**Background**

An integrator supplies crews who build and repair masts on a steep hillside. Tools and parts now go up on foot. He needs a battery-electric hexacopter cargo drone that lifts them from the access track and travels there in a van. Other integrators will buy the same aircraft and fit their own boxes or release gear to it.

**Goals**

- Carry 20 kg, in boxes up to 600 x 500 x 180 mm, put in from the side without tools. Other buyers must be able to fix their own fittings at the load's place.
- Hover with that load for 18 minutes, with a fifth of the charge left.
- Full thrust of at least 1.75 times the loaded weight, for gusts on the slope.
- Take off from a pad 3.3 m across.
- Stow within 1.45 m across and 0.9 m high. One person does it without tools, and nothing comes loose.
- Batteries are changed, and all power is cut, by hand.

**Constraints**

- 60 aircraft a year, at a build cost of at most 15,000 euros with batteries.
- At most 35 kg without batteries, so that two people can lift it into the van.
- The customer's chargers serve 14-cell lithium packs of 51.8 V.
- In handling, someone may lean on any rotor's end with 200 N.
- The landing gear takes twice the loaded weight.
- Dust and light rain.
- The maker is a machining and sheet-metal shop. It can't lay up carbon fibre, and its deburring drum takes only small parts.

## Design

**What six rotors must lift**

A tally of the pieces comes to 55 kg ready to fly, of which 23 kg is batteries, so 75 kg loaded. The leads and the boards' components aren't in it; the leads add about 1.5 kg, which the check below allows for. With no carbon in the shop, tubes and plates are aluminium. The load cases use 75 kg, or 736 N. Each rotor is to give 220 N, 1,320 N in all. A landing at twice the weight puts 368 N on each of four legs, which I round up to 380.

**Propeller size, between the pad and the van**

Power at a given thrust falls as the propeller grows. With 914 mm propellers, hover takes 4.9 N m at 3,090 rpm (324 rad/s), or 1.58 kW a rotor. At about 87% efficiency the aircraft draws 10.9 kW. A 762 mm propeller would need about a fifth more and bring 19 minutes down to 16.

A 1,016 mm propeller needs its rotors about 100 mm further out. It still fits the pad. But with the same floor clearance when folded, the hinges also move out 100 mm, and the stowed width becomes 1.48 m. So it is 914 mm, on rotors 1,010 mm from the centre and from each other, with 96 mm between tips.

**Three packs, and why 28 Ah**

Three 28 Ah packs hold 3 x 28 x 51.8 = 4,351 Wh. Four fifths of that, at 10.9 kW, lasts 19.2 minutes. Two packs last about 15, even with 7.6 kg less to lift. Three packs of 22 Ah would bring the aircraft down to 70 kg, but last only 16.7 minutes. A fourth of those would need a fourth step on each bus bar, and there is no height left for it under the shield.

The packs lie on three shelves between two bent sheet walls under the frame. They slide in from the open rear. Their sockets stand out through a panel at the front, where the plugs are within reach.

**Arms that fold down**

Arms that come off would leave loose parts. Arms that fold sideways meet each other: the hinges are 498 mm apart round the frame, and the rotor sits 512 mm beyond its hinge, so it lands on the next joint. Folded down, each arm hangs beside the gear with its lamp 50 mm off the floor. The blades swing in along the arm on their own pivots.

The hinge pin lies 32 mm under the tube's axis, so lift presses the joint faces together above it. At full thrust, 220 N x 0.512 m = 113 N m. Over the 56 mm from the pin to the face's top edge that is 2.0 kN in double shear. The 8 mm pin sees 28 MPa of shear on the side where the hole for its end screw crosses the shear plane, besides 107 MPa of tension from its springs' 3.9 kN.

The lock on top works against the arm's weight and a person leaning on it: about 112 N m over 60 mm, or 1.9 kN. It is an M8 screw with a cone that seats in a forked tongue. Four turns of its lever free the fork, and a clip keeps the screw in the joint. Disc springs on the pin press two fibre washers, whose drag should hold the freed arm.

**Arm sections**

The outer arm is drawn tube, 40 x 1.5 mm. Where it enters the joint, 220 N x 437 mm on 1,683 mm³ gives 57 MPa.

The same tube carried on to the frame would see 109 MPa at the root. The inner arm is therefore 66 x 48 mm there, four and a half times as stiff, and runs out to 40 mm round. Its worst section, at the end of the taper, sees 47 MPa. A hollow, tapering shape can't be milled in one piece. At 360 a year an investment casting in A356-T6 pays for its wax die and leaves little to machine: the gate, grooves, spigot and cross hole.

Two clamps hold each root in grooves, between two 2.5 mm laser-cut plates. The groove flanks pass the bending moment to the plates as push and pull.

**Motor pods**

A 96 x 16 mm outrunner drives each propeller directly. It is rated for 5.5 N m and peaks at 11.4, against 4.9 in hover and 8.8 at full thrust. A gearbox would add mass and wear for nothing. The windings and magnets are bought; we make the base, shaft, ring and cap. Two 6001 bearings carry the shaft, and the lift passes through the upper one into a lip of the base.

Each pod is one milled 6061 housing: tube clamp, controller case and motor mount. The controller's heat goes through a gap pad into its floor. O-rings seal lid and lamp.

**Blades and hub**

There are 720 blades a year, 360 of each hand. Milling that many twisted blades costs more machine time than two moulds are worth, so they are moulded in PPS with 40% glass. I estimate a pull of 4.6 kN at the root. On the 12 x 10 mm bush that is 38 MPa. Across its pockets the moulded eye keeps about 150 mm², or 31 MPa on average. The peak there, with bending, fatigue and creep, must be worked out and spin-tested before release. Hub and hub plate, both 7075, hold each pivot pin from below and above.

**Gear and load board**

Two bent hoops of 25 x 2 mm tube each form two legs and a skid. The skids stand 430 mm out and lie flat for 369 mm to either side, because someone may lean on a rotor while the packs are out. That puts 200 N x 0.580 m = 116 N m over a skid, against 311 N x 0.430 m = 134 N m from the aircraft's weight. Over the skids' ends it is 101 N m against 115. With skids 336 mm out it would be 135 against 104, and the aircraft would tip.

Without any help from the brace, 380 N where a skid's flat part ends, 306 mm out from the end of the lug's spigot, gives 116 N m, or 151 MPa on 770 mm³. The alloy yields at about 240. The braces are clamped on by split tees, which need no hole in the legs.

The load stands on a 15 mm plywood board across the skids, and hook-and-loop tape holds its box. A falling box could kill, so two straps with cam buckles also go over it. They run through slots in the board and stay in them when open. A hook under the body would need a release and a sling for every box. Plywood takes another integrator's screws anywhere between the skids. At twice its weight the load bends the board to 4 MPa.

**Wiring**

Two power leads and one signal lead run inside each arm. The fold draws 37 mm of lead, and waves in the inner arm hold 45 mm spare. Pack leads rise through a grommet to two bus bars on a power board between the plates, which feeds each arm through its own 125 A fuse and plug.

**Assembly and service**

Arms are built and wired on the bench, laid in their clamps, bolted from below and plugged in. The top plate then goes on with its own screws, so it comes off again without freeing an arm. Shelves, gear, board with its straps, controller tray and canopy follow, then packs, and propellers last. The model's order puts the pack plugs in before the propellers; they must stay out until the propellers are on.

The frame plates and the rack's sheets are too large for the drum, so their edges are broken on the mill.

**Check against the brief**

- Load of 20 kg: met, at 4 MPa in the board; plywood breaks at about 30.
- Box: met for size. The board is 900 x 570 mm, and a box of 600 x 500 x 180 mm passes in with 199 mm between the ends of the board's bolts and the braces. The hold of tape and straps in gusts is to be tested.
- Other buyers' fittings: met, by the 15 mm plywood.
- 18 minutes: not shown, and to be tested in loaded hover. The sum gives 19.2 at 75 kg, and still 18.4 at 76.9 kg, but rests on the assumed efficiency.
- Thrust: to be tested near the end of the charge. The sum gives 1.79 at 75 kg. At 76.9 kg it is down to 1.75. The leads take about 1.5 kg of the 1.9 kg between, so the boards' components and the arm catches, second controller and second receiver named below may weigh 0.4 kg at most.
- Pad: met, 2.93 m of 3.3.
- Stowed size: met, 1.28 m of 1.45 across and 0.78 m of 0.9 high.
- Folding without tools or loose parts: met, by the lever and its captive screw. Folding by one person: missed, and to be tested. The hinge drag is an estimate, 12.5 N m against 10.2 N m of arm weight, and wear may use that up. A catch must therefore hold each unlocked arm until a hand supports it. It has to be worked out how the catch bears the arm's weight, lets go by hand and stays clear of the fork. On a folded arm the blades point upward, and only the drag of their pivots keeps them there. Whether that outlasts a drive has to be worked out and tested.
- Packs and power by hand: met. Isolation means pulling three plugs, as there is no single stop button.
- Mass without batteries: not shown, about 32 kg of 35 by the tally. The leads, components, catches, second controller and second receiver may bring it to 34 kg, so it has to be weighed.
- 51.8 V packs: met, with 14 cells each.
- 200 N on a rotor's end: met by the sum for tipping, at 116 N m against 134 with the packs out and 101 against 115 over the skids' ends, and to be tested, mainly for play at the lock. The lock screw's bending under 1.9 kN must be worked out.
- Landing: to be tested, at 380 N a leg, once the lugs' bolts and the rack's sheet behind them are worked out.
- Dust and rain: to be tested. The motors are open to cooling air and rely on varnished windings and sealed bearings.
- Cost at 60 a year: not costed; it must be, against 15,000 euros, before release. Cast arms, laser-cut sheet and moulded blades serve it; the larger packs don't.

There are two more weak spots. The plywood board weighs about 5.2 kg. That stays open: if thrust or hover time falls short, it must be made lighter. There is also only one flight controller and one satellite receiver. If the controller fails in flight the aircraft falls, so a second of each must take over. Their places, their supply and the changeover of the six throttle leads have to be worked out.

The model that follows has neither the arm catches nor the second controller and second receiver. We can't release the aircraft to you before these are in and tested, and the other open sums and tests above are done, those of the straps and the gear among them.

design.py (build123d, millimetres) builds the pieces and their assembly, and ends with product, the parts list, where each made piece names the folder of its shop programs. Its other words: bodies: what moves as one, the first standing still; joins: how the copies of a body hold; joints: a tree, each at 0 in the pose drawn; stops: copies that meet at the end of a range; cables: drawn only; order: each copy with the way it comes from, and how far; show: about six seconds of the product at work; carries: the load of its use; yearly: how many are made in a year; spec: the ratings, loads, sizes and flows of such a product; drives: what moves each axis; tools: tool points with their payload; balances: it walks, flies, swims or balances. Part 1 of 4:

FILE: design.py
"""Heavy-lift cargo hexacopter: 2020 mm wheelbase, 36 inch propellers, arms that fold down, 20 kg on a board between the skids."""
import functools
from math import acos, atan2, cos, degrees, hypot, radians, sin, sqrt, tan

from build123d import *


# Airframe. Lengths along an arm count from the body's axis.
ARM_Z = 658
ARM_ANGLES = [0, 60, 120, 180, 240, 300]
FOLD_R, ROTOR_R = 498, 1010
TUBE_D, TUBE_WALL = 40, 1.5
TUBE_PLAY = 0.15  # the pinch screws take it up
CLEAR = {2.5: 2.9, 3: 3.4, 4: 4.5, 5: 5.5, 6: 6.6}
TAP_DRILL = {2.5: 2.05, 3: 2.5, 4: 3.3, 5: 4.2, 6: 5.0, 8: 6.8}
PITCH = {2.5: 0.45, 3: 0.5, 4: 0.7, 5: 0.8, 6: 1.0, 8: 1.25}
LEAD_IN, BREAK = 0.5, 0.3
SLIP, GLUE_GAP, RUNNING, PRESS = 0.1, 0.1, 0.05, 0.04
PLAY = 0.15  # a side, in a raw tube or a laser-cut hole

# Inner arm and its root clamps
ROOT_W, ROOT_H, ROOT_CORNER = 66, 48, 8
ROOT_WALL, TIP_WALL = 2, 2.8
ROOT_START, TAPER_START, TAPER_END = 97, 225, 410
RIB_W, RIB_L, RIB_H, CAST_STOCK = 3, 48, 1.5, 0.5
CLAMP_R = (105, 170)
CLAMP_W, CLAMP_H, CLAMP_T, CLAMP_GAP, CLAMP_BOLT_Y = 90, 29, 10, 0.1, 39
CLAMP_ROOM, CLAMP_CORNER = 0.3, 6.5  # clear of the casting's raw sides
TENON_W, TENON_H, CAP_THREADS = 16, 2, (15, 11)

# Centre frame
PLATE_T = 2.5
PLATE_CORNERS = [(182, 52), (143, 144), (52, 196)]
DECK_Z, ROOF_Z = ARM_Z - CLAMP_H, ARM_Z + CLAMP_H + PLATE_T
HATCH_D, PLATE_WINDOW_D, PLATE_WINDOW_R = 168, 36, 134
POST_D, POST_R, POST_ANGLES, POST_THREAD = 9, 176, (30, 150, 210, 330), 10
BLOCK_W, BLOCK_BACK, BLOCK_Y, BLOCK_THREAD = 10, 178, 184, 7.5
BLOCK_OFFSET = 25  # of the rear post, so that the canopy and its compass screw on one way only
FEED_X, FEED_Y, FEED_PITCH, FEED_SLOT, FEED_WALL = 131, -76, 9.5, (68, 20), 5.5
AERIAL_AT, AERIAL_HOLE, AERIAL_WALL = (-135, 70), 10, 2
CLINCH = {3: (4.2, 6.3, 1.5), 4: (5.4, 7.9, 2)}  # self-clinching nuts: hole, body, height

# Canopy; its heights count from its lower rim
CANOPY_Z, CANOPY_WALL, CANOPY_DRAFT = 628, 2, 3
CANOPY_CORNERS = [(190, 55), (150, 150), (55, 205)]
CANOPY_CORNER, CANOPY_EDGE = 14, 5
SHELF_CREST, SHELF_RADIUS = 82, 2000
HOOD_CREST, HOOD_RADIUS, HOOD_HALF, CREASE_SLOPE = 107, 520, 134, 50
NOSE_CREST, NOSE_RADIUS, BROW_Y, BROW_RADIUS = 102, 680, -185, 116
LOUVRE_X, LOUVRE_Y, LOUVRE_PITCH, LOUVRE_COUNT = 102, -30, 38, 4
LOUVRE_W, LOUVRE_H, LOUVRE_RAMP, VENT_L, VENT_W = 36, 4, 9, 28, 4
NOTCH_W, NOTCH_H, NOTCH_CORNER = 84, 60, 5
CANOPY_SCREW_Z = (14, 34)
MAST_AT, MAST_PAD_Z, MAST_PAD_D, MAST_HOLE = (82, 156), 81, 20, 8.5
MAST_H, MAST_D, MAST_FOOT_D, MAST_TOP_D, MAST_STUD, MAST_BORE = 53, 9, 16, 36, 7.5, 4.2
MAST_THREAD, MAST_PITCH, WAVE_T = 8, 0.75, 0.5
BACKING_D, BACKING_HOLE, BACKING_Z = 54, 20, 67.5
PUCK_D, PUCK_H = 64, 14

# Fold joint; x counts from the joint face, z from the tube's axis
SLEEVE_D, SLEEVE_L, END_WALL, FLANGE_L = 46, 75, 18, 14
EAR_HALF, EAR_Z, EAR_START, KEEL_Z, SLIT_W = 7, -29, 40, -23.5, 2
PINCH_X, PINCH_Z, PINCH_SEAT, PINCH_BORE = (49, 67), -25, 6, 6
SAW_D, SLIT_END, SAW_Z = 50, 50, -39
CROSS_X, CROSS_D, CROSS_SEAT, CROSS_SPOT, CROSS_THREAD = 38, 6, 22.5, 9, 9
CROSS_HALF = CROSS_SEAT - SLIP
WAY_D, WAY_Z, WAY_EDGE, LINER_BORE, LINER_L, LINER_HOLE = 24, -3, 1, 21, 17.5, 11
PIN_D, PIN_Z, LUG_R, LUG_HALF, KNUCKLE_HALF, GUSSET_L = 8, -32, 8, 17, 8, 22
PIN_HEAD_D, PIN_HEAD_END, PIN_HEAD_EDGE, PIN_SPOT = 12, 19.5, 1.2, 17
PIN_THREAD, KEY_Y, KEYWAY, KEY_L = 9, 14, (5.5, 4.2, 2), 10
FIBRE_T, SPRING_D, SPRING_BORE, SPRING_H, SPRING_TAKE_UP = 1, 16, 8.2, 3.7, 0.5
BUSH_D, BUSH_L, BUSH_FLANGE_D, BUSH_FLANGE_T, END_PLAY = 10, 7, 14, 1, 0.3
HEEL, LEDGE_L, LEDGE_Z, CUTTER_R = 8.5, 30, -22, 4.5
PAD_HALF, PAD_Z, TONGUE_GAP, TONGUE_Z, TONGUE_L, TONGUE_BACK = 11, 24, 0.3, 31, 17, 9
LOCK_X, LOCK_D, LOCK_SEAT_D, LOCK_HEAD_D, LOCK_TIP_Z, LOCK_TOP_Z, LOCK_TURNS = -8, 8, 14, 18, 12, 35, 4
LOCK_DRAW, PELLET_D, PELLET_L, PELLET_Z, PELLET_PRESS = 0.2, 3, 7.4, 16, 0.1
STEM_D, STEM_END, LOCK_STOP_TURNS, E_CLIP = 6, 1.5, 4.5, (4, 9, 0.7)  # DIN 6799: groove, outside, thickness
FORK_W, DRIVE_D, DRIVE_FLATS, DRIVE_THREAD = 8.6, 9, 6, 7
LEVER_L, LEVER_T, LEVER_HUB_D, LEVER_TIP_D = 34, 4, 18, 8
LEVER_ANGLES = [180, 0, 90, 90, 180, 180]
FOLD_RANGE = 90

# Motor pod; x counts from the rotor's axis, z from the tube's axis
POD_BACK, POD_RING, POD_FRONT, TUBE_END = -72, -48, 42, 10
POD_HALF, POD_TOP, POD_WAIST, POD_UNDER, POD_CORNER, POD_BLEND = 31, 48, 24, 22, 8, 8.5
POD_EAR_HALF, POD_EAR_Z, POD_PINCH_X, POD_PINCH_Z, POD_PINCH_SEAT, POD_PINCH_BORE = 9, -33, (-39, -12, 15), -27, 8, 8
POD_SAW_D, POD_SAW_Z, POD_SLIT_END, POD_CROSS_X = 63, -42, -6, -37
FLUTE_Z, FLUTE_W, FLUTE_DEPTH = (30, 35, 40), 2, 1
ROOM_WALL, ROOM_FLOOR, ROOM_CORNER, BOSS_D = 3, 25, 4.5, 10
MOUNT_X, MOUNT_Y, MOUNT_SEAT, MOUNT_BORE = 22, 26, 25, 7.5
LID_T, LID_SCREW, LID_THREAD = 2, (-66, 25), 7
LID_CORD, LID_GROOVE, LID_LAND, LID_WINDOW = 1, (1.3, 0.8), 0.75, (36, 10)
NOSE_BORE, LAMP_BORE, LAMP_SEAT, DUCT, DUCT_WALL, DUCT_L = 28, 32, 36, (15, 22), 1, 12
LENS_FLANGE_D, LENS_FLANGE_T, LENS_D, LENS_L, LENS_WALL, LENS_SCREW_R = 44, 3, 32, 22, 3, 19.25
LENS_BORE, LENS_NOSE, LENS_THREAD = 25, 5, 6.5
SEAL_ROOT, SEAL_CORD, SEAL_GROOVE = 29.5, 1.5, 2
BOARD_T, BOARD_HOLE = 1.6, 3.2
LAMP_BOARD_D = 31.5
ESC_BACK, ESC_FRONT, ESC_HALF, ESC_NOTCH_R, ESC_THREAD = -67, 15, 27, 9, 4.5
WING_FRONT, WING_Y, WING_W = 38.5, 15.3, 10.4
ESC_PAD, ESC_PAD_X, ESC_PAD_T, ESC_LIFT, ESC_SPACER_D = (37, 39), -47.5, 3.5, 3, 6
ESC_SCREWS = [(x, y) for x in (-43, 8) for y in (-23, 23)]
ESC_THROTTLE, ESC_LAMP, LAMP_LEAD_Y, GH_H = (10, 0), (7.7, 15.5), 9, 4  # JST GH sockets, three poles for the throttle and two for the lamp
PHASE_LEADS, PHASE_HOLE, PHASE_X = [(-37, y) for y in (-13, 0, 13)], 7, -62
ESC_FEEDS = [(-1.5, 6.8), (-1.5, -6.8)]
BUSHING_D, BUSHING_H, BUSHING_SHANK, BUSHING_HOLE = 9, 5, (6, 1.5), 6.2  # M4 screw terminals, soldered into a board
BOOT_D, BOOT_L, SMALL_LUG_T, PHASE_LUG_L, SUPPLY_LUG_L = 7.3, 8, 1, 13, 15.5

# Motor, 96 x 16 stator, 36 slots and 42 poles; z counts from the underside of its base
MOTOR_Z = POD_TOP + LID_T
BELL_D, RING_WALL, RING_Z, RING_H = 104, 1.5, 6, 22
BASE_D, BASE_T, BASE_EDGE, BASE_TOP, BASE_HUB_D, BASE_LIP_D = 96, 5.5, 1, 29.5, 35, 24
BASE_VENT_D, BASE_VENT_R, LIGHTENING_D, LIGHTENING_R = 7, 41, 8.5, 22
STATOR_D, STATOR_BORE, STATOR_Z, STATOR_H, STATOR_SLOTS = 96, 56, 9.5, 16, 36
COIL_IN, COIL_OUT, COIL_W, COIL_RISE, TOOTH_W = 33, 46, 5.2, 3, 2.6
MAGNET_T, MAGNET_W, POLES, CAGE_H, MAGNET_SLOT, FINGER_L = 2, 5.8, 42, 12, 6, 3
BEARING_BORE, BEARING_D, BEARING_W, BEARING_Z = 12, 28, 8, (5.5, 20)  # 6001, sealed, clearance C3
BEARING_SEAT, JOURNAL_D = BEARING_D + 0.02, BEARING_BORE + 0.005  # H7 and k5
CLIP_T, CLIP_GROOVE_D, CLIP_GROOVE_W = 1.2, 29.4, 1.3  # DIN 472 for a 28 bore
PRELOAD_D, PRELOAD_BORE, PRELOAD_H, KEEPER_NIP = 27, 21, 1, 0.3
SHAFT_SHOULDER_D, SHAFT_FLANGE_D, SHAFT_FLANGE_T, SHAFT_TOP, SHAFT_THREAD = 16, 32, 5, 44, 7
KEEPER_D, KEEPER_T, KEEPER_SCREW_X, UNDERCUT = 16, 2, 3, (1, 0.3)
CAP_TOP, CAP_T, CAP_FLAT_D, CAP_RIM_D, CAP_RIM_Z, CAP_WALL, CAP_SPIGOT = 39, 2.5, 88, 96, (30, 38), 3, 5.4
VENT_COUNT, VENT_Z, VENT_H, VENT_CUTTER_D, VENT_DEPTH = 14, 31.5, 4, 25, 7
PUTTY_COUNT, PUTTY_R, PUTTY_D, PUTTY_DEPTH = 12, 38, 6, 1.2

# Propeller, 36 x 12.6 inch; hub face: 10 mm pilot, four M4 on a 23 mm circle
PROP_D, PILOT_D, HUB_PCD = 914, 10, 23
PIVOT_X, HUB_W, HUB_T, HUB_BLOCK, HUB_PLATE_T = 38, 30, 5, 19, 3
HUB_SLOT_H, HUB_SLOT_DEPTH, HUB_SLOT_CUTTER_D = 3, 3.5, 20
BLADE_ROOT_D, BLADE_ROOT_T, SHIM_T, SHIM_D = 36, 10, 0.5, 28
EYE_D = 14  # a plain bush 12 x 14 x 10
ROOT_FLAT_D, ROOT_BLEND_R, ROOT_BLEND_Z, ROOT_BLEND_W, ROOT_RUN_OUT = 32, 4, 2.7, 30, (23, 2.2)
ROOT_POCKETS, ROOT_POCKET_R, ROOT_POCKET_D, ROOT_POCKET_FLOOR_R, ROOT_WEB = 14, 13.5, 4, 1, 3
DRAG_D, DRAG_CORD, DRAG_GROOVE, DRAG_GAP = 20, 2, (2.5, 1.3), 0.3  # O-ring 18 x 2
PIVOT_D, PIVOT_NECK_D, PIVOT_HEAD_D, PIVOT_HEAD_H, PIVOT_THREAD = 12, 8, 16, 1.5, 9.5
PIVOT_FLATS, PIVOT_POCKET = 13, (17, 13.2, 3.5)
HUB_H = HUB_T + DRAG_GAP + BLADE_ROOT_T + 2 * SHIM_T
BLADE_RANGE = 100
# from the pivot, leading edge, trailing edge, blade angle, thickness, thickness at the edges, camber, droop
BLADE_ROWS = [(4, 15.5, -15.5, 0, 5, 4.8, 0, 0), (12, 15.5, -15.5, 0, 5, 4.8, 0, 0), (22, 15.3, -16, 0.8, 5, 4.7, 0, 0), (40, 15.3, -21, 6.5, 5, 3.6, 0.3, 0),
              (60, 16.8, -29, 11.5, 5, 2.2, 0.7, 0.1), (85, 20, -40, 15, 5, 1.2, 1.2, 0.5), (110, 22.5, -46.5, 14.7, 5, 0.9, 1.5, 0.9), (140, 24, -50, 14, 5, 0.8, 1.6, 1.5),
              (170, 23.7, -48, 13, 5, 0.8, 1.6, 2.1), (205, 23, -44, 11.5, 5, 0.8, 1.6, 2.5), (245, 21.7, -39.5, 10, 4.7, 0.8, 1.5, 2.5), (280, 20, -35, 9, 4.2, 0.8, 1.4, 2.5),
              (315, 17.8, -30.5, 8.2, 3.6, 0.8, 1.2, 2.7), (350, 15, -26, 7.5, 3, 0.8, 1, 3), (375, 12.8, -23, 7, 2.5, 0.8, 0.9, 3.2), (400, 8.7, -19, 6.4, 2, 0.8, 0.6, 3.6),
              (PROP_D / 2 - PIVOT_X, 0, -13, 6, 1.5, 0.8, 0.3, 4)]
ANTICLOCKWISE = [1, 3, 5]
ROTOR_ANGLES = [98, 85, 90, 87, 82, 88]

# Battery rack
RACK_HALF, RACK_T, RACK_BEND_R, RACK_FLANGE, RACK_BOTTOM = 160, 2.5, 2.5, 26, 386
RACK_X, RACK_WIDE_X, RACK_FLARE = 119, 141, (512, 535)
RACK_EAR_X, RACK_EAR_Z = 168, (448, 490)  # behind the leg's lug
RACK_BOLT_X, RACK_BOLT_Y = (-64, -20, 20, 64), 143
RACK_WINDOWS = [(218, 10, 587), (218, 22, 528), (184, 48, 448)]
RACK_SIDE_WINDOW = (108, 16, 26, 474)
EYE_X, EYE_Z, EYE_R, EYE_W = (-100, 0, 100), 599, 7, 3
SHELF_Z, SHELF_T, SHELF_LIP, SHELF_BACK, SHELF_FRONT, LIP_BACK = (402, 470, 538), 1.5, 20, -110, 121, 6
SHELF_SCREW_X, SHELF_SCREW_Y, SHELF_SCREW_Z = (-80, 80), (-130, 130), 12
SHELF_WINDOW, SHELF_WINDOW_Y, TAB_Y = (170, 50), (-116, -31, 31, 116), (92, 140)
PACK_L, PACK_W, PACK_H = 218, 292, 61  # 14 cells, 28 Ah
STRAP_Y, STRAP_W, STRAP_T, STOP_SIZE = (-106, 106), 20, 1.5, (14, 24, 12)
RAIL_W, RAIL_H, RAIL_PLAY, RAIL_MOUTH, RAIL_NOTCH = 7.5, 10, 1, (22, 2), (10, 1.5)
PANEL_T, PANEL_TOP, PANEL_ROOM = 1.5, 612, 3
PLUG_X, PLUG_Y, PLUG_L, PLUG_W, PLUG_T, PLUG_POLES = 126, 40, 46, 26, 16, 13

# Landing gear; the leg's line runs from LEG_TOP through LEG_KNEE to LEG_FOOT, each hoop in one plane
LEG_D, LEG_WALL, BRACE_D, BRACE_WALL, BEND_R = 25, 2, 22, 1.5, 60
LEG_TOP, SKID_X, KNEE_Y, KNEE_Z, FOOT_Y = (127, RACK_HALF, 499), 430, 400, 155, 450  # so wide and long that 200 N on a rotor doesn't tip it
LUG_BODY, LUG_TIP, LUG_HEEL = 54, 22, (7, -30)
LUG_SPIGOT, LUG_CROSS, LUG_BOLTS, LUG_THREAD = 40, 76, (-48, 0), 11
BRACE_X, BRACE_Z = 234, 277
TEE_D, TEE_SLEEVE_D, TEE_SHOULDER, TEE_END, TEE_CROSS = 32, 27, 24.5, 52, 41
TEE_GAP, TEE_PINCH, TEE_SEAT, TEE_BORE = 0.5, 17.5, 8.5, 12.5
DECK_L, DECK_W, DECK_T, DECK_CORNER, STUD_Y = 900, 570, 15, 4, 160
SKID_ACCESS_D, SKID_SEAT = 11, sqrt((LEG_D / 2 - LEG_WALL) ** 2 - 5 ** 2)  # a bolt head of 10 lies inside the skid
WIDE_PAD, WIDE_PAD_X, STRIP_PAD, STRIP_PITCH, PAD_T = (156, 128), 220, (46, 165), 53, 1.5
LOAD_STRAP, LOAD_STRAP_X, LOAD_SLOT, LOAD_SLOT_Y, BUCKLE, BUCKLE_Y = (25, 1.5), 109, (28, 4), 265, (32, 45, 9), 150

# Electrics
PACK_VOLTS, HOVER_AMPS = 51.8, 35
PDB_APOTHEM, PDB_CORNER, PDB_T, PDB_LIFT, PDB_SCREW_AT, PILOT_FEED = 74, 10, 2, 7.5, (67, -21), (67, 21)
SOCKET_R, SOCKET_L, SOCKET_W, SOCKET_H, ARM_PLUG_L = 62, 24, 24, 12, 20
WIRE_Y, LANE_Z, BUNG_T, BUNG_Z, BUNG_GRIP, BUNG_SLIT, LEAD_GRIP = 5.5, -8, 4, -5, 0.4, 0.3, 0.9
SLACK = [(115, -14), (165, 15), (215, -15), (265, 14), (315, -13), (365, 10)]  # waves in the inner arm: 45 mm of spare lead for the 37 that the fold draws
SOCKET_PINS, SOCKET_PIN_D = [(-18, WIRE_Y), (-18, -WIRE_Y)], 5
SOCKET_LEGS, SOCKET_LEG_D = [(-6, 9.5), (-6, -9.5)], 2
FUSE_R, FUSE_PITCH, FUSE_D, FUSE_L, FUSE_TAG, FUSE_LIFT = 55, 42, 17.7, 26, (56, 12.7, 0.8), 1  # BS 88 tag fuse
TERMINAL_ANGLE, TERMINAL_Y, TERMINAL_W, TERMINAL_TREAD, TERMINAL_THREAD, TERMINAL_SCREW_X = 330, 11, 12, 14, 9.5, (-14, 7)
TERMINAL_STEPS = [(TERMINAL_TREAD, 18), (0, 28), (-TERMINAL_TREAD, 38)]
PACK_LUG_T, PACK_LUG_L, GUARD_T, GUARD_H, GUARD_PLAY = 2, 24, 2.4, 46, 0.3
SHIELD_D, SHIELD_T, SHIELD_SCREW_R, SHIELD_LEAD_R, SHIELD_NOTCH = 190, 2, 89.5, 79, 9
TRAY_SIZE, TRAY_T, DAMPER_AT = (70, 150), 2, (20, 67)
DAMPER_D, DAMPER_H, DAMPER_NECK, DAMPER_BORE, DAMPER_LIP = 13, 11, 6.5, 4, (9.5, 1.5)
PILOT_SIZE, PILOT_Y, RADIO_SIZE, RADIO_Y, TAPE_T = (46, 86, 18), -10, (40, 24, 10), 49, 2
SIGNAL_PLUG = (9, 7, 5)
WIRE_PACK, WIRE_ARM, WIRE_PHASE, WIRE_SIGNAL = 8.5, 5.5, 4, 2.5

LOW = (Align.CENTER, Align.CENTER, Align.MIN)
HIGH = (Align.CENTER, Align.CENTER, Align.MAX)


# ---------------------------------------------------------------- shared geometry
def facing(point, way):
    """A place at the point, with its z along way."""
    return Plane(point, z_dir=way).location


def polar(radius, angle):
    return radius * cos(radians(angle)), radius * sin(radians(angle))


def four_ways(corners):
    """An outline that is symmetric about both axes, from its corners in the first quadrant."""
    half = [*corners, *((-x, y) for x, y in reversed(corners))]
    return [*half, *((-x, -y) for x, y in half)]


def turned(points):
    """The half section (radius, z) of a round piece, ready to revolve about Z."""
    with BuildSketch(Plane.XZ) as section:
        Polygon(*points, align=None)
    return section.sketch


def rounded_outline(points):
    """A face through (x, y) corners; a third number rounds that corner."""
    with BuildSketch() as outline:
        Polygon(*[p[:2] for p in points], align=None)
        for x, y, radius in [p for p in points if len(p) == 3]:
            fillet(outline.vertices().sort_by_distance((x, y, 0))[0], radius)
    return outline.sketch


def wrapped(lower, upper=(), d=SLEEVE_D):
    """A sleeve's circle, with flanks that run tangent from it to corners (half width, z) below and above."""
    def tangent(corner, side):
        return polar(d / 2, degrees(atan2(corner[1], corner[0]) + side * acos(d / 2 / hypot(*corner))))
    with BuildSketch() as section:
        Circle(d / 2)
        for corners, side in ((lower, 1), (upper, -1)):
            if corners:
                right = [tangent(corners[0], side), *corners]
                outline = [*right, *((-y, z) for y, z in reversed(right))]
                Polygon(*outline[::-side], align=None)
    return section.sketch


def bent_edge(t, radius, height):
    """Section of a 90 degree bend and its flange, about the outer corner: the floor lies toward -x, the flange rises along +y."""
    with BuildSketch() as section:
        with Locations((-radius - t, radius + t)):
            Circle(radius + t)
            Circle(radius, mode=Mode.SUBTRACT)
        Rectangle(radius + t, radius + t, align=(Align.MAX, Align.MIN), mode=Mode.INTERSECT)
        with Locations((0, radius + t)):
            Rectangle(t, height - radius - t, align=(Align.MAX, Align.MIN))
    return section.sketch


def bore(places, d, depth):
    """Flat-bottomed holes in the piece in hand, sunk along -z of each place."""
    with Locations(*places):
        Cylinder(d / 2, depth, align=HIGH, mode=Mode.SUBTRACT)


def drilled_depth(size, thread):
    return thread + 3 * PITCH[size]


def tapped(places, size, thread):
    """Blind threads, each with the end of its tapping drill."""
    r, depth = TAP_DRILL[size] / 2, drilled_depth(size, thread)
    bore(places, size, thread)
    bore(places, 2 * r, depth)
    with Locations(*[place * Pos(0, 0, -depth) for place in places]):
        Cone(0, r, r * tan(radians(20)), align=HIGH, mode=Mode.SUBTRACT)


def lead_in(places, d, size=LEAD_IN):
    with Locations(*places):
        Cone(d / 2, d / 2 + size, size, align=HIGH, mode=Mode.SUBTRACT)


def ring(outside, inside, height):
    with BuildPart() as piece:
        Cylinder(outside / 2, height, align=LOW)
        Hole(inside / 2)
    return piece.part


def flat_pad(size, thickness):
    with BuildPart() as pad:
        with BuildSketch():
            RectangleRounded(*size, 1)
        extrude(amount=thickness)
    return pad.part


# ---------------------------------------------------------------- centre frame
CLAMP_SEATS = [Rot(0, 0, a) * Pos(r, 0) for a in ARM_ANGLES for r in CLAMP_R]
CLAMP_BOLTS = [seat * Pos(0, y) for seat in CLAMP_SEATS for y in (-CLAMP_BOLT_Y, CLAMP_BOLT_Y)]
POSTS = [Pos(*polar(POST_R, a)) for a in POST_ANGLES]
CANOPY_POSTS = [Pos(BLOCK_OFFSET, 0), Rot(0, 0, 180)]
POST_SCREWS = [*POSTS, *(post * Pos(0, BLOCK_Y) for post in CANOPY_POSTS)]
RACK_BOLTS = [Pos(x, y) for y in (-RACK_BOLT_Y, RACK_BOLT_Y) for x in RACK_BOLT_X]
PDB_SCREWS = [Rot(0, 0, a) * Pos(*PDB_SCREW_AT) for a in ARM_ANGLES]
SHIELD_SCREWS = [Pos(*polar(SHIELD_SCREW_R, a)) for a in (45, 135, 225, 315)]
DAMPERS = [Pos(sx * DAMPER_AT[0], sy * DAMPER_AT[1]) for sx in (-1, 1) for sy in (-1, 1)]


def plate_blank():
    """What both frame plates share."""
    with BuildSketch() as blank:
        Polygon(*four_ways(PLATE_CORNERS), align=None)
        fillet(blank.vertices(), 10)
        with Locations(*CLAMP_BOLTS):
            Circle(CLEAR[5] / 2, mode=Mode.SUBTRACT)
        with Locations(*POST_SCREWS):
            Circle(CLEAR[4] / 2, mode=Mode.SUBTRACT)
        with PolarLocations(PLATE_WINDOW_R, len(ARM_ANGLES)):
            Circle(PLATE_WINDOW_D / 2, mode=Mode.SUBTRACT)
    return blank.sketch


def make_bottom_plate():
    with BuildPart() as plate:
        with BuildSketch():
            add(plate_blank())
            with Locations(*RACK_BOLTS):
                Circle(CLEAR[5] / 2, mode=Mode.SUBTRACT)
            with Locations(*CLAMP_SEATS):
                Rectangle(CLAMP_T + 2 * PLAY, TENON_W + 2 * PLAY, mode=Mode.SUBTRACT)
            with Locations(*PDB_SCREWS):
                Circle(CLINCH[3][0] / 2, mode=Mode.SUBTRACT)
            with Locations((FEED_X, FEED_Y)):
                SlotOverall(*FEED_SLOT, rotation=90, mode=Mode.SUBTRACT)
            with Locations(AERIAL_AT):
                Circle(AERIAL_HOLE / 2, mode=Mode.SUBTRACT)
        extrude(amount=PLATE_T)
    return plate.part


def make_top_plate():
    with BuildPart() as plate:
        with BuildSketch():
            add(plate_blank())
            Circle(HATCH_D / 2, mode=Mode.SUBTRACT)
            with Locations(*SHIELD_SCREWS):
                Circle(CLINCH[3][0] / 2, mode=Mode.SUBTRACT)
            with PolarLocations(PLATE_WINDOW_R, len(ARM_ANGLES), 30):
                Circle(PLATE_WINDOW_D / 2, mode=Mode.SUBTRACT)
        extrude(amount=PLATE_T)
    return plate.part


def clamp_section():
    with BuildSketch(Plane.YZ) as section:
        with Locations((0, CLAMP_GAP)):
            Rectangle(CLAMP_W, CLAMP_H - CLAMP_GAP, align=(Align.CENTER, Align.MIN))
        RectangleRounded(ROOT_W + 2 * CLAMP_ROOM, ROOT_H, CLAMP_CORNER, mode=Mode.SUBTRACT)
    return section.sketch


CLAMP_HOLES = [Pos(0, y, CLAMP_H) for y in (-CLAMP_BOLT_Y, CLAMP_BOLT_Y)]


def make_root_clamp():
    """The lower half of a clamp, drawn upside down about the arm's axis. Its tenon stands in the bottom plate"""
    with BuildPart() as clamp:
        extrude(clamp_section(), CLAMP_T / 2, both=True)
        with Locations((0, 0, CLAMP_H)):
            Box(CLAMP_T, TENON_W, TENON_H, align=LOW)
        bore(CLAMP_HOLES, CLEAR[5], CLAMP_H)
    return clamp.part


CAP_BOLTS = [facing((0, y, CLAMP_GAP), (0, 0, -1)) for y in (-CLAMP_BOLT_Y, CLAMP_BOLT_Y)]


def make_root_cap():
    """The upper half. Two bolts from under the bottom plate draw it onto the arm as soon as that is laid; the top plate has its own screws"""
    with BuildPart() as cap:
        extrude(clamp_section(), CLAMP_T / 2, both=True)
        bore(CLAMP_HOLES, TAP_DRILL[5], CLAMP_H)
        for places, depth in zip((CAP_BOLTS, CLAMP_HOLES), CAP_THREADS):
            bore(places, 5, depth)
    return cap.part


def make_frame_post():
    with BuildPart() as post:
        Cylinder(POST_D / 2, 2 * CLAMP_H, align=LOW)
        chamfer(post.edges().filter_by(GeomType.CIRCLE), LEAD_IN)
        tapped([Pos(0, 0, 2 * CLAMP_H), Rot(180, 0, 0)], 4, POST_THREAD)
    return post.part


def skirt_screws(depth):
    """Places of the canopy's screws on its +y face, depth under its skin, in the canopy's frame."""
    out = Vector(0, cos(radians(CANOPY_DRAFT)), sin(radians(CANOPY_DRAFT)))
    return [facing(Vector(0, CANOPY_CORNERS[-1][1] - z * tan(radians(CANOPY_DRAFT)), z) - out * depth, out) for z in CANOPY_SCREW_Z]


BLOCK_Z = (DECK_Z - CANOPY_Z, DECK_Z - CANOPY_Z + 2 * CLAMP_H)
BLOCK_ENDS = [facing((0, BLOCK_Y, z), (0, 0, up)) for z, up in zip(BLOCK_Z, (-1, 1))]


def block_section():
    face = CANOPY_CORNERS[-1][1] - CANOPY_WALL / cos(radians(CANOPY_DRAFT))
    with BuildSketch(Plane.YZ) as section:
        Polygon((BLOCK_BACK, BLOCK_Z[0]), *((face - z * tan(radians(CANOPY_DRAFT)), z) for z in BLOCK_Z), (BLOCK_BACK, BLOCK_Z[1]), align=None)
    return section.sketch


def make_canopy_post():
    """Stands between the plates, in the canopy's frame; its outer face leans with the skirt"""
    with BuildPart() as post:
        extrude(block_section(), BLOCK_W / 2, both=True)
        tapped(BLOCK_ENDS, 4, POST_THREAD)
        tapped(skirt_screws(CANOPY_WALL), 3, BLOCK_THREAD)
    return post.part


# ---------------------------------------------------------------- canopy
LOUVRES = [(side * LOUVRE_X, LOUVRE_Y + k * LOUVRE_PITCH) for side in (-1, 1) for k in range(LOUVRE_COUNT)]
VENTS = [(x, y - VENT_W / 2 - 1) for x, y in LOUVRES]


def crown(crest, radius, inset):
    with BuildPart() as ball:
        with Locations((0, 0, crest - radius)):
            Sphere(radius - inset, rotation=(0, 90, 0))
    return ball.part


def louvre(x, y, inset):
    """A wedge on the hood: steep at the front and sides, running out toward the tail."""
    up = Vector(x, y, sqrt(HOOD_RADIUS ** 2 - x * x - y * y))
    seat = Plane(up + Vector(0, 0, HOOD_CREST - HOOD_RADIUS), x_dir=Vector(0, 1, 0).cross(up), z_dir=up)
    s, c = sin(radians(CREASE_SLOPE)), cos(radians(CREASE_SLOPE))
    faces = [((0, 0, 0), (0, -s, c)), ((LOUVRE_W / 2, 0, 0), (s, 0, c)), ((-LOUVRE_W / 2, 0, 0), (-s, 0, c)),
             ((0, LOUVRE_H, LOUVRE_H), (0, sin(radians(LOUVRE_RAMP)), cos(radians(LOUVRE_RAMP))))]
    with BuildPart() as wedge:
        with Locations((0, LOUVRE_PITCH / 2, 0)):
            Box(2 * LOUVRE_W, 2 * LOUVRE_PITCH, 4 * LOUVRE_H)
        for point, out in faces:
            split(bisect_by=Plane(point, z_dir=out).offset(-inset), keep=Keep.BOTTOM)
    return seat * wedge.part


@functools.cache
def canopy_form(inset, below=0):
    """The canopy as a solid, inset under its skin, and carried on below its rim."""
    slope, lean, foot = tan(radians(CREASE_SLOPE)), inset / sin(radians(CREASE_SLOPE)), SHELF_CREST - 22
    with BuildPart() as scoop:
        with Locations((0, BROW_Y, NOSE_CREST - 30)):
            Cone(BROW_RADIUS - 26 / slope + lean, BROW_RADIUS + 24 / slope + lean, 50, align=LOW, rotation=(0, 0, -90))
        add(crown(NOSE_CREST, NOSE_RADIUS, inset), mode=Mode.SUBTRACT)
    with BuildPart() as hood:
        half = [(HOOD_HALF - (z - SHELF_CREST + 4) / slope - lean, z) for z in (foot, HOOD_CREST + 5)]
        with BuildSketch(Plane.XZ):
            Polygon(*half, *((-x, z) for x, z in reversed(half)), align=None)
        extrude(amount=CANOPY_CORNERS[-1][1], both=True)
        add(crown(HOOD_CREST, HOOD_RADIUS, inset), mode=Mode.INTERSECT)
        Cylinder(CANOPY_CORNERS[0][0] + 4, 2 * HOOD_CREST, align=LOW, mode=Mode.INTERSECT)
        add(scoop.part, mode=Mode.SUBTRACT)
    with BuildPart() as form:
        with BuildSketch(Plane.XY.offset(-below)) as rim:
            Polygon(*four_ways(CANOPY_CORNERS), align=None)
            fillet(rim.vertices(), CANOPY_CORNER)
            if inset or below:
                offset(amount=below * tan(radians(CANOPY_DRAFT)) - inset / cos(radians(CANOPY_DRAFT)))
        extrude(amount=HOOD_CREST + below, taper=CANOPY_DRAFT)
        add(crown(SHELF_CREST, SHELF_RADIUS, inset), mode=Mode.INTERSECT)
        fillet(form.faces().filter_by(GeomType.SPHERE).edges(), CANOPY_EDGE - inset)
        add(hood.part)
        for x, y in LOUVRES:
            add(louvre(x, y, inset))
        with Locations((*MAST_AT, MAST_PAD_Z - inset)):
            top = MAST_PAD_D / 2 - inset * tan(radians(CREASE_SLOPE / 2))
            Cone(top + 9 / slope, top, 9, align=HIGH)
    return form.part


def make_canopy():
    """Vacuum formed over its inside, then routed."""
    with BuildPart() as canopy:
        add(canopy_form(0))
        add(canopy_form(CANOPY_WALL, 5), mode=Mode.SUBTRACT)
        for angle in ARM_ANGLES[:3]:
            with BuildSketch(Plane.YZ.rotated((0, 0, angle))):
                RectangleRounded(NOTCH_W, 2 * NOTCH_H, NOTCH_CORNER)
            extrude(amount=FOLD_R, both=True, mode=Mode.SUBTRACT)
        with BuildSketch(Plane.XY.offset(NOTCH_H)):
            with Locations(*VENTS):
                SlotOverall(VENT_L, VENT_W)
            with Locations(MAST_AT):
                Circle(MAST_HOLE / 2)
        extrude(amount=HOOD_CREST, mode=Mode.SUBTRACT)
        bore([post * place for post in CANOPY_POSTS for place in skirt_screws(-1)], CLEAR[3], CANOPY_WALL + 2)
    return canopy.part


MAST_OUTLINE = [(MAST_THREAD / 2 - LEAD_IN, -MAST_STUD), (MAST_THREAD / 2, LEAD_IN - MAST_STUD), (MAST_THREAD / 2, 0), (MAST_FOOT_D / 2, 0), (MAST_FOOT_D / 2, 2), (MAST_D / 2, 6),
                (MAST_D / 2, 20), (MAST_D, MAST_H - 8), (MAST_TOP_D / 2, MAST_H - 1), (MAST_TOP_D / 2, MAST_H)]


def make_antenna_mast():
    """Hollow for the antenna's lead, with a threaded stud."""
    with BuildPart() as mast:
        revolve(turned([(MAST_BORE / 2, -MAST_STUD), *MAST_OUTLINE, (MAST_BORE / 2, MAST_H)]), Axis.Z)
    return mast.part


def make_mast_backing():
    """Bonded into the corner of roof and skirt, so that a knock on the mast doesn't crack the canopy"""
    with BuildPart() as backing:
        with Locations((*MAST_AT, BACKING_Z)):
            Cylinder(BACKING_D / 2, HOOD_CREST, align=LOW)
            Cylinder(BACKING_HOLE / 2, HOOD_CREST, align=LOW, mode=Mode.SUBTRACT)
        add(canopy_form(CANOPY_WALL, 5), mode=Mode.INTERSECT)
    return backing.part


def make_antenna():
    with BuildPart() as puck:
        revolve(turned([(0, 0), (MAST_TOP_D / 2, 0), (PUCK_D / 2, PUCK_H - 6), (PUCK_D / 2, PUCK_H - 3), (PUCK_D / 2 - 5, PUCK_H), (0, PUCK_H)]), Axis.Z)
    return puck.part


# ---------------------------------------------------------------- arms
def arm_section(width, height, corner):
    with BuildSketch() as section:
        RectangleRounded(width, height, corner)
    return section.sketch


def arm_form(inset):
    """The inner arm as a solid, inset under its skin: square at the root, round at the joint."""
    tip = TUBE_D - 2 * inset * TIP_WALL / ROOT_WALL
    root = (ROOT_W - 2 * inset, ROOT_H - 2 * inset, ROOT_CORNER - inset)
    rows = []
    for k in range(7):
        blend = (1 - cos(radians(30 * k))) / 2
        size = [a + (b - a) * blend for a, b in zip(root, (tip - 0.1, tip - 0.1, tip / 2 - 0.3))]
        rows.append(Plane.YZ.offset(TAPER_START + (TAPER_END - TAPER_START) * k / 6) * arm_section(*size))
    with BuildPart() as form:
        extrude(Plane.YZ.offset(ROOT_START) * arm_section(*root), TAPER_START - ROOT_START)
        loft(rows)
        with BuildSketch(Plane.YZ.offset(TAPER_END)):
            Circle(tip / 2 - 0.3 * bool(inset))
        extrude(amount=FOLD_R - END_WALL - TAPER_END)
    return form.part


def arm_blank():
    with BuildPart() as arm:
        add(arm_form(0))
        with Locations(*[(r, 0, 0) for r in CLAMP_R]):
            Box(CLAMP_T + 2 * RIB_W, RIB_L, ROOT_H + 2 * RIB_H)
        add(arm_form(ROOT_WALL), mode=Mode.SUBTRACT)
    return arm.part


def make_inner_arm():
    """The clamps sit in grooves, whose flanks pass the lift's moment to the two plates as push and pull"""
    with BuildPart() as arm:
        add(arm_blank())
        with Locations(*[(r, 0, s * (ROOT_H / 2 + RIB_H)) for r in CLAMP_R for s in (-1, 1)]):
            Box(CLAMP_T + SLIP, ROOT_W, 2 * RIB_H, mode=Mode.SUBTRACT)
        bore([facing((FOLD_R - CROSS_X, TUBE_D, 0), (0, 1, 0))], CROSS_D + SLIP, 2 * TUBE_D)
    return arm.part


TUBE_L = ROTOR_R + TUBE_END - FOLD_R - END_WALL
TUBE_HOLES = (CROSS_X - END_WALL, TUBE_L - TUBE_END + POD_CROSS_X)


def make_outer_tube():
    with BuildPart() as tube:
        with BuildSketch(Plane.YZ):
            Circle(TUBE_D / 2)
            Circle(TUBE_D / 2 - TUBE_WALL, mode=Mode.SUBTRACT)
        extrude(amount=TUBE_L)
        bore([facing((x, TUBE_D, 0), (0, 1, 0)) for x in TUBE_HOLES], CROSS_D + SLIP, 2 * TUBE_D)
    return tube.part


def make_cable_clamp():
    """A rubber bung in the pod's nose, beyond the tube and its slit. It opens to go round the three leads, and the bore squeezes it shut on them"""
    with BuildPart() as bung:
        with BuildSketch():
            Circle(NOSE_BORE / 2 + BUNG_GRIP)
            for y, d in ((-WIRE_Y, WIRE_ARM), (0, WIRE_SIGNAL), (WIRE_Y, WIRE_ARM)):
                with Locations((y, BUNG_Z)):
                    Circle(round(LEAD_GRIP * d, 1) / 2, mode=Mode.SUBTRACT)
            with Locations((-WIRE_Y, BUNG_Z)):
                Rectangle(NOSE_BORE, BUNG_SLIT, align=(Align.MIN, Align.CENTER), mode=Mode.SUBTRACT)
        extrude(amount=BUNG_T)
    return bung.part


def cross_hole(x):
    """Takes a cross sleeve, with a spot face for the screw at each end."""
    bore([facing((x, SLEEVE_D, 0), (0, 1, 0))], CROSS_D + SLIP, 2 * SLEEVE_D)
    bore([facing((x, side * CROSS_SEAT, 0), (0, -side, 0)) for side in (-1, 1)], CROSS_SPOT, SLEEVE_D)


def pinch_holes(xs, z, size, seat, head):
    """Screws across a slit, from -y: counterbore, clearance hole, and the thread beyond the slit."""
    bore([facing((x, -seat, z), (0, 1, 0)) for x in xs], head, SLEEVE_D)
    bore([facing((x, 0, z), (0, 1, 0)) for x in xs], CLEAR[size], seat)
    bore([facing((x, 0, z), (0, -1, 0)) for x in xs], size, SLEEVE_D)


def saw_slit(start, end, z, saw):
    with BuildSketch(Plane.XZ) as cut:
        with Locations(((start + end) / 2, z)):
            SlotCenterToCenter(abs(end - start), saw)
    extrude(cut.sketch, SLIT_W / 2, both=True, mode=Mode.SUBTRACT)


def finish_sleeve(way):
    """Tube seat, cable way, slit and screw holes of a joint half that reaches along way (1 or -1) from the joint face."""
    mouth = facing((way * SLEEVE_L, 0, 0), (way, 0, 0))
    bore([mouth], TUBE_D + TUBE_PLAY, SLEEVE_L - END_WALL)
    lead_in([mouth], TUBE_D + TUBE_PLAY)
    bore([facing((0, 0, WAY_Z), (-way, 0, 0))], WAY_D, END_WALL)
    lead_in([facing((0, 0, WAY_Z), (-way, 0, 0))], WAY_D, WAY_EDGE)
    saw_slit(way * SLIT_END, way * 2 * SLEEVE_L, SAW_Z, SAW_D)
    cross_hole(way * CROSS_X)
    pinch_holes([way * x for x in PINCH_X], PINCH_Z, 3, PINCH_SEAT, PINCH_BORE)


def keel(way):
    """The sleeve's outline from the side, from its ears round its mouth."""
    return [(way * (EAR_START - 4), KEEL_Z, CUTTER_R), (way * (EAR_START + 2), EAR_Z), (way * SLEEVE_L, EAR_Z), (way * SLEEVE_L, PAD_Z)]


LUG_TOP, LUG_BOTTOM, TONGUE_UNDER, FORK_HALF = PIN_Z + LUG_R, PIN_Z - LUG_R, PAD_Z + TONGUE_GAP, KNUCKLE_HALF + BUSH_FLANGE_T + FIBRE_T
HINGE = Plane((0, 0, PIN_Z), x_dir=(1, 0, 0), z_dir=(0, -1, 0)).location
KEY = facing((-FLANGE_L, -KEY_Y, PIN_Z), (-1, 0, 0))
# Both halves as seen along the arm (y, z) and from the side (x, z)
EARS = [(EAR_HALF, EAR_Z)]
INNER_FLANGE, OUTER_FLANGE = (([(LUG_HALF, LUG_BOTTOM)], [(PAD_HALF, top)]) for top in (PAD_Z, TONGUE_Z))
INNER_SIDE = [(0, PAD_Z), (0, LUG_TOP), (LUG_R, LUG_TOP, 3), (LUG_R, LUG_BOTTOM, 7), (-FLANGE_L, LUG_BOTTOM, 3), (-FLANGE_L, KEEL_Z, CUTTER_R), *keel(-1)][::-1]
OUTER_SIDE = [(0, TONGUE_UNDER), (0, LUG_TOP - 1), (-HEEL, LUG_TOP - 1, LUG_R - 1), (-HEEL, LUG_BOTTOM), (6, LUG_BOTTOM, 8), (GUSSET_L, KEEL_Z, CUTTER_R), *keel(1),
              (TONGUE_BACK + 3, PAD_Z, CUTTER_R), (TONGUE_BACK, TONGUE_Z), (-TONGUE_L, TONGUE_Z), (-TONGUE_L, TONGUE_UNDER)]
RELIEF = [(-SLEEVE_D, LEDGE_Z), (-SLEEVE_D, 2 * LUG_BOTTOM), (LEDGE_L, 2 * LUG_BOTTOM), (LEDGE_L, LEDGE_Z, CUTTER_R)]


def make_inner_joint():
    """The fixed half: a fork for the pin below, the lock's thread above. The pin's head slides in one cheek and draws the knuckle against the other."""
    with BuildPart() as half:
        extrude(Plane.YZ * wrapped(EARS), -SLEEVE_L)
        extrude(Plane.YZ.offset(LUG_R) * wrapped(*INNER_FLANGE), -LUG_R - FLANGE_L)
        extrude(Plane.XZ * rounded_outline(INNER_SIDE), SLEEVE_D, both=True, mode=Mode.INTERSECT)
        with Locations((0, -END_PLAY / 2, PIN_Z + HEEL)):
            Box(2 * (FLANGE_L + CUTTER_R), 2 * FORK_HALF + END_PLAY, SLEEVE_D, align=HIGH, mode=Mode.SUBTRACT)
        finish_sleeve(-1)
        bore([facing((0, SLEEVE_D, PIN_Z), (0, 1, 0))], PIN_D, 2 * SLEEVE_D)
        bore([HINGE * Pos(0, 0, SLEEVE_D)], PIN_HEAD_D, SLEEVE_D)
        bore([KEY], 4, FLANGE_L)
        bore([facing((0, s * LUG_HALF, PIN_Z), (0, -s, 0)) for s in (-1, 1)], PIN_SPOT, LUG_HALF)
        bore([Pos(LOCK_X, 0, PAD_Z)], LOCK_D, PAD_Z - WAY_Z)
    return half.part


def make_outer_joint():
    """The folding half: a knuckle whose heel stops the fold, and a forked tongue. Its seat lies a little outboard of the lock's cone, which so draws the faces shut."""
    with BuildPart() as half:
        extrude(Plane.YZ * wrapped(EARS), SLEEVE_L)
        extrude(Plane.YZ.offset(-TONGUE_L) * wrapped(*OUTER_FLANGE), TONGUE_L + GUSSET_L)
        extrude(Plane.XZ * rounded_outline(OUTER_SIDE), SLEEVE_D, both=True, mode=Mode.INTERSECT)
        for s in (-1, 1):
            extrude(Plane.XZ.offset(s * KNUCKLE_HALF) * rounded_outline(RELIEF), s * SLEEVE_D, mode=Mode.SUBTRACT)
        finish_sleeve(1)
        bore([facing((0, SLEEVE_D, PIN_Z), (0, 1, 0))], BUSH_D, 2 * SLEEVE_D)
        with BuildSketch(Plane.XY.offset(TONGUE_UNDER)):
            with Locations((LOCK_X + LOCK_DRAW - TONGUE_L / 2, 0)):
                SlotCenterToCenter(TONGUE_L, FORK_W)
        extrude(amount=TONGUE_Z, mode=Mode.SUBTRACT)
        lead_in([Pos(LOCK_X + LOCK_DRAW, 0, TONGUE_Z)], LOCK_D, (LOCK_SEAT_D - LOCK_D) / 2)
    return half.part


PIN_R, PIN_HEAD_R, PIN_TIP = (PIN_D - RUNNING) / 2, (PIN_HEAD_D - RUNNING) / 2, SPRING_TAKE_UP - LUG_HALF - SPRING_H
PIN_OUTLINE = [(PIN_R - LEAD_IN, PIN_TIP), (PIN_R, PIN_TIP + LEAD_IN), (PIN_R, FORK_HALF), (PIN_HEAD_R, FORK_HALF), (PIN_HEAD_R, PIN_HEAD_END - PIN_HEAD_EDGE), (PIN_HEAD_R - PIN_HEAD_EDGE, PIN_HEAD_END)]
KEYWAY_FLOOR = PIN_HEAD_D / 2 - KEYWAY[2]


def make_joint_pin():
    """Hardened and ground. Disc springs under the screw in its tip pull its shoulder onto the fibre washers with 3.9 kN, and a set screw in the keyway keeps it from turning.
    The drag of 12.5 N m bears the outer arm's weight, so it neither falls when unlocked nor swings when folded"""
    with BuildPart() as pin:
        revolve(turned([(0, PIN_TIP), *PIN_OUTLINE, (0, PIN_HEAD_END)]), Axis.Z)
        with BuildSketch(Plane.XZ):
            with Locations((PIN_R - UNDERCUT[1], FORK_HALF)):
                Rectangle(2 * UNDERCUT[1], UNDERCUT[0], align=(Align.MIN, Align.MAX))
        revolve(axis=Axis.Z, mode=Mode.SUBTRACT)
        with BuildSketch(Plane.YZ.offset(-KEYWAY_FLOOR)):
            with Locations((0, KEY_Y)):
                SlotOverall(*KEYWAY[:2], rotation=90)
        extrude(amount=-PIN_HEAD_D, mode=Mode.SUBTRACT)
        tapped([facing((0, 0, PIN_TIP), (0, 0, -1))], 5, PIN_THREAD)
    return pin.part


def make_inner_liner():
    """Keeps the leads off the edges of their way; it is punched for the lock's stem"""
    with BuildPart() as liner:
        add(ring(WAY_D + 2 * SLIP, LINER_BORE, LINER_L))
        bore([facing((WAY_D, 0, END_WALL + LOCK_X), (1, 0, 0))], LINER_HOLE, WAY_D)
    return liner.part


BUSH_OUTLINE = [((BUSH_D + PRESS) / 2 - BREAK, -BUSH_L), ((BUSH_D + PRESS) / 2, BREAK - BUSH_L), ((BUSH_D + PRESS) / 2, 0), (BUSH_FLANGE_D / 2, 0), (BUSH_FLANGE_D / 2, BUSH_FLANGE_T)]

def make_joint_bush():
    with BuildPart() as bush:
        revolve(turned([(PIN_D / 2, -BUSH_L), *BUSH_OUTLINE, (PIN_D / 2, BUSH_FLANGE_T)]), Axis.Z)
    return bush.part


def make_cross_sleeve():
    """Keeps a tube from turning or pulling out, and from being crushed by its screws"""
    with BuildPart() as sleeve:
        Cylinder(CROSS_D / 2, 2 * CROSS_HALF)
        chamfer(sleeve.edges().filter_by(GeomType.CIRCLE), BREAK)
        tapped([Pos(0, 0, CROSS_HALF), facing((0, 0, -CROSS_HALF), (0, 0, -1))], 4, CROSS_THREAD)
    return sleeve.part


LOCK_CONE_Z = TONGUE_Z - (LOCK_SEAT_D - LOCK_D) / 2 + LOCK_DRAW * sqrt(1 - (FORK_W / LOCK_SEAT_D) ** 2)
LOCK_THREAD_Z = LOCK_CONE_Z - 2 * PITCH[LOCK_D]
DRIVE_TOP = LOCK_TOP_Z + LEVER_T - 2 * SLIP
E_CLIP_TOP = WAY_Z + sqrt((WAY_D / 2) ** 2 - (E_CLIP[1] / 2) ** 2) - LOCK_STOP_TURNS * PITCH[LOCK_D]
E_GROOVE = (E_CLIP_TOP - E_CLIP[2], E_CLIP_TOP + 0.05)
STEM_Z = E_GROOVE[0] - STEM_END
LOCK_OUTLINE = [(STEM_D / 2 - LEAD_IN, STEM_Z), (STEM_D / 2, STEM_Z + LEAD_IN), (STEM_D / 2, LOCK_TIP_Z), (LOCK_D / 2, LOCK_TIP_Z + (LOCK_D - STEM_D) / 2), (LOCK_D / 2, LOCK_CONE_Z),
                (LOCK_HEAD_D / 2, LOCK_CONE_Z + (LOCK_HEAD_D - LOCK_D) / 2), (LOCK_HEAD_D / 2, LOCK_TOP_Z)]
PELLET = facing((0, LOCK_D / 2, PELLET_Z), (0, 1, 0))


def make_lock_screw():
    """M8, with a 90 degree cone that draws the tongue home, flats for the lever, and a cross hole for the pellet. A clip on its stem stops it against the roof of the leads' way."""
    with BuildPart() as screw:
        revolve(turned([(0, STEM_Z), *LOCK_OUTLINE, (DRIVE_D / 2, LOCK_TOP_Z), (DRIVE_D / 2, DRIVE_TOP), (0, DRIVE_TOP)]), Axis.Z)
        with Locations((0, 0, E_GROOVE[0])):
            add(ring(LOCK_D, E_CLIP[0], E_GROOVE[1] - E_GROOVE[0]), mode=Mode.SUBTRACT)
        with Locations(*[(0, s * (DRIVE_FLATS + DRIVE_D) / 2, LOCK_TOP_Z) for s in (-1, 1)]):
            Box(LOCK_HEAD_D, DRIVE_D, LEVER_T, align=LOW, mode=Mode.SUBTRACT)
        tapped([Pos(0, 0, DRIVE_TOP)], 4, DRIVE_THREAD)
        bore([PELLET], PELLET_D, LOCK_D)
    return screw.part


def make_lock_pellet():
    """The joint's thread bites into both its ends, so the lock neither shakes loose nor creeps out when open"""
    with BuildPart() as pellet:
        with Locations((0, 0, -LOCK_D / 2)):
            Cylinder((PELLET_D + PELLET_PRESS) / 2, PELLET_L)
    return pellet.part


def make_lock_lever():
    with BuildPart() as lever:
        with BuildSketch():
            lean = degrees(acos((LEVER_HUB_D - LEVER_TIP_D) / 2 / LEVER_L))
            hub, tip = polar(LEVER_HUB_D / 2, lean), polar(LEVER_TIP_D / 2, lean)
            Circle(LEVER_HUB_D / 2)
            with Locations((LEVER_L, 0)):
                Circle(LEVER_TIP_D / 2)
            Polygon((hub[0], -hub[1]), (LEVER_L + tip[0], -tip[1]), (LEVER_L + tip[0], tip[1]), hub, align=None)
            with BuildSketch(mode=Mode.SUBTRACT):
                Circle(DRIVE_D / 2 + PLAY)
                Rectangle(2 * DRIVE_D, DRIVE_FLATS + 2 * PLAY, mode=Mode.INTERSECT)
        extrude(amount=LEVER_T)
    return lever.part


# ---------------------------------------------------------------- motor pods
MOUNTS = [(x, y) for x in (-MOUNT_X, MOUNT_X) for y in (-MOUNT_Y, MOUNT_Y)]
LID_SCREWS = [(LID_SCREW[0], s * LID_SCREW[1]) for s in (-1, 1)]
PHASE_TERMINALS = [(PHASE_X, y) for _, y in PHASE_LEADS]
ESC_TERMINALS = [*PHASE_TERMINALS, *ESC_FEEDS]
LENS_SCREWS = [polar(LENS_SCREW_R, a) for a in (60, 180, 300)]
LAMP = Plane((POD_FRONT, 0, 0), x_dir=(0, 0, 1), z_dir=(1, 0, 0)).location


def pod_plan(inset):
    with BuildSketch() as plan:
        with Locations(((POD_BACK + POD_FRONT) / 2, 0)):
            Rectangle(POD_FRONT - POD_BACK - 2 * inset, 2 * (POD_HALF - inset))
        if inset:
            with Locations(*MOUNTS, *LID_SCREWS):
                Circle(BOSS_D / 2, mode=Mode.SUBTRACT)
            fillet(plan.vertices(), ROOM_CORNER)
        else:
            fillet(plan.vertices().group_by(Axis.X)[0], POD_CORNER)
    return plan.sketch


def round_room(out):
    """The outline of the controller's room, so far out into its wall."""
    with BuildSketch() as outline:
        add(pod_plan(ROOM_WALL))
        offset(amount=out)
    return outline.sketch


def pod_section():
    """The controller's case above, the tube's ring, and the pinch ears below."""
    inward = POD_HALF / 2
    with BuildSketch() as section:
        Circle(SLEEVE_D / 2)
        right = [(POD_HALF - inward, POD_WAIST - inward), (POD_HALF, POD_WAIST), (POD_HALF, POD_TOP)]
        Polygon(*right, *((-y, z) for y, z in reversed(right)), align=None)
        Rectangle(2 * POD_EAR_HALF, -POD_EAR_Z, align=(Align.CENTER, Align.MAX))
        fillet(section.vertices().filter_by(lambda v: abs(hypot(v.X, v.Y) - SLEEVE_D / 2) < 0.01 and abs(v.Y) > 1), POD_BLEND)
    return section.sketch


def pod_duct(out=0):
    """The leads' way from the tube up into the case"""
    with BuildSketch() as duct:
        with Locations((LAMP_SEAT - 1 - DUCT[0] / 2, 0)):
            RectangleRounded(DUCT[0] + 2 * out, DUCT[1] + 2 * out, ROOM_CORNER + out)
    return duct.sketch


def make_duct_liner():
    """A round sleeve that takes the duct's shape and keeps the leads off its edges"""
    with BuildPart() as liner:
        extrude(pod_duct(SLIP), DUCT_L)
        extrude(pod_duct(-DUCT_WALL), DUCT_L, mode=Mode.SUBTRACT)
    return liner.part
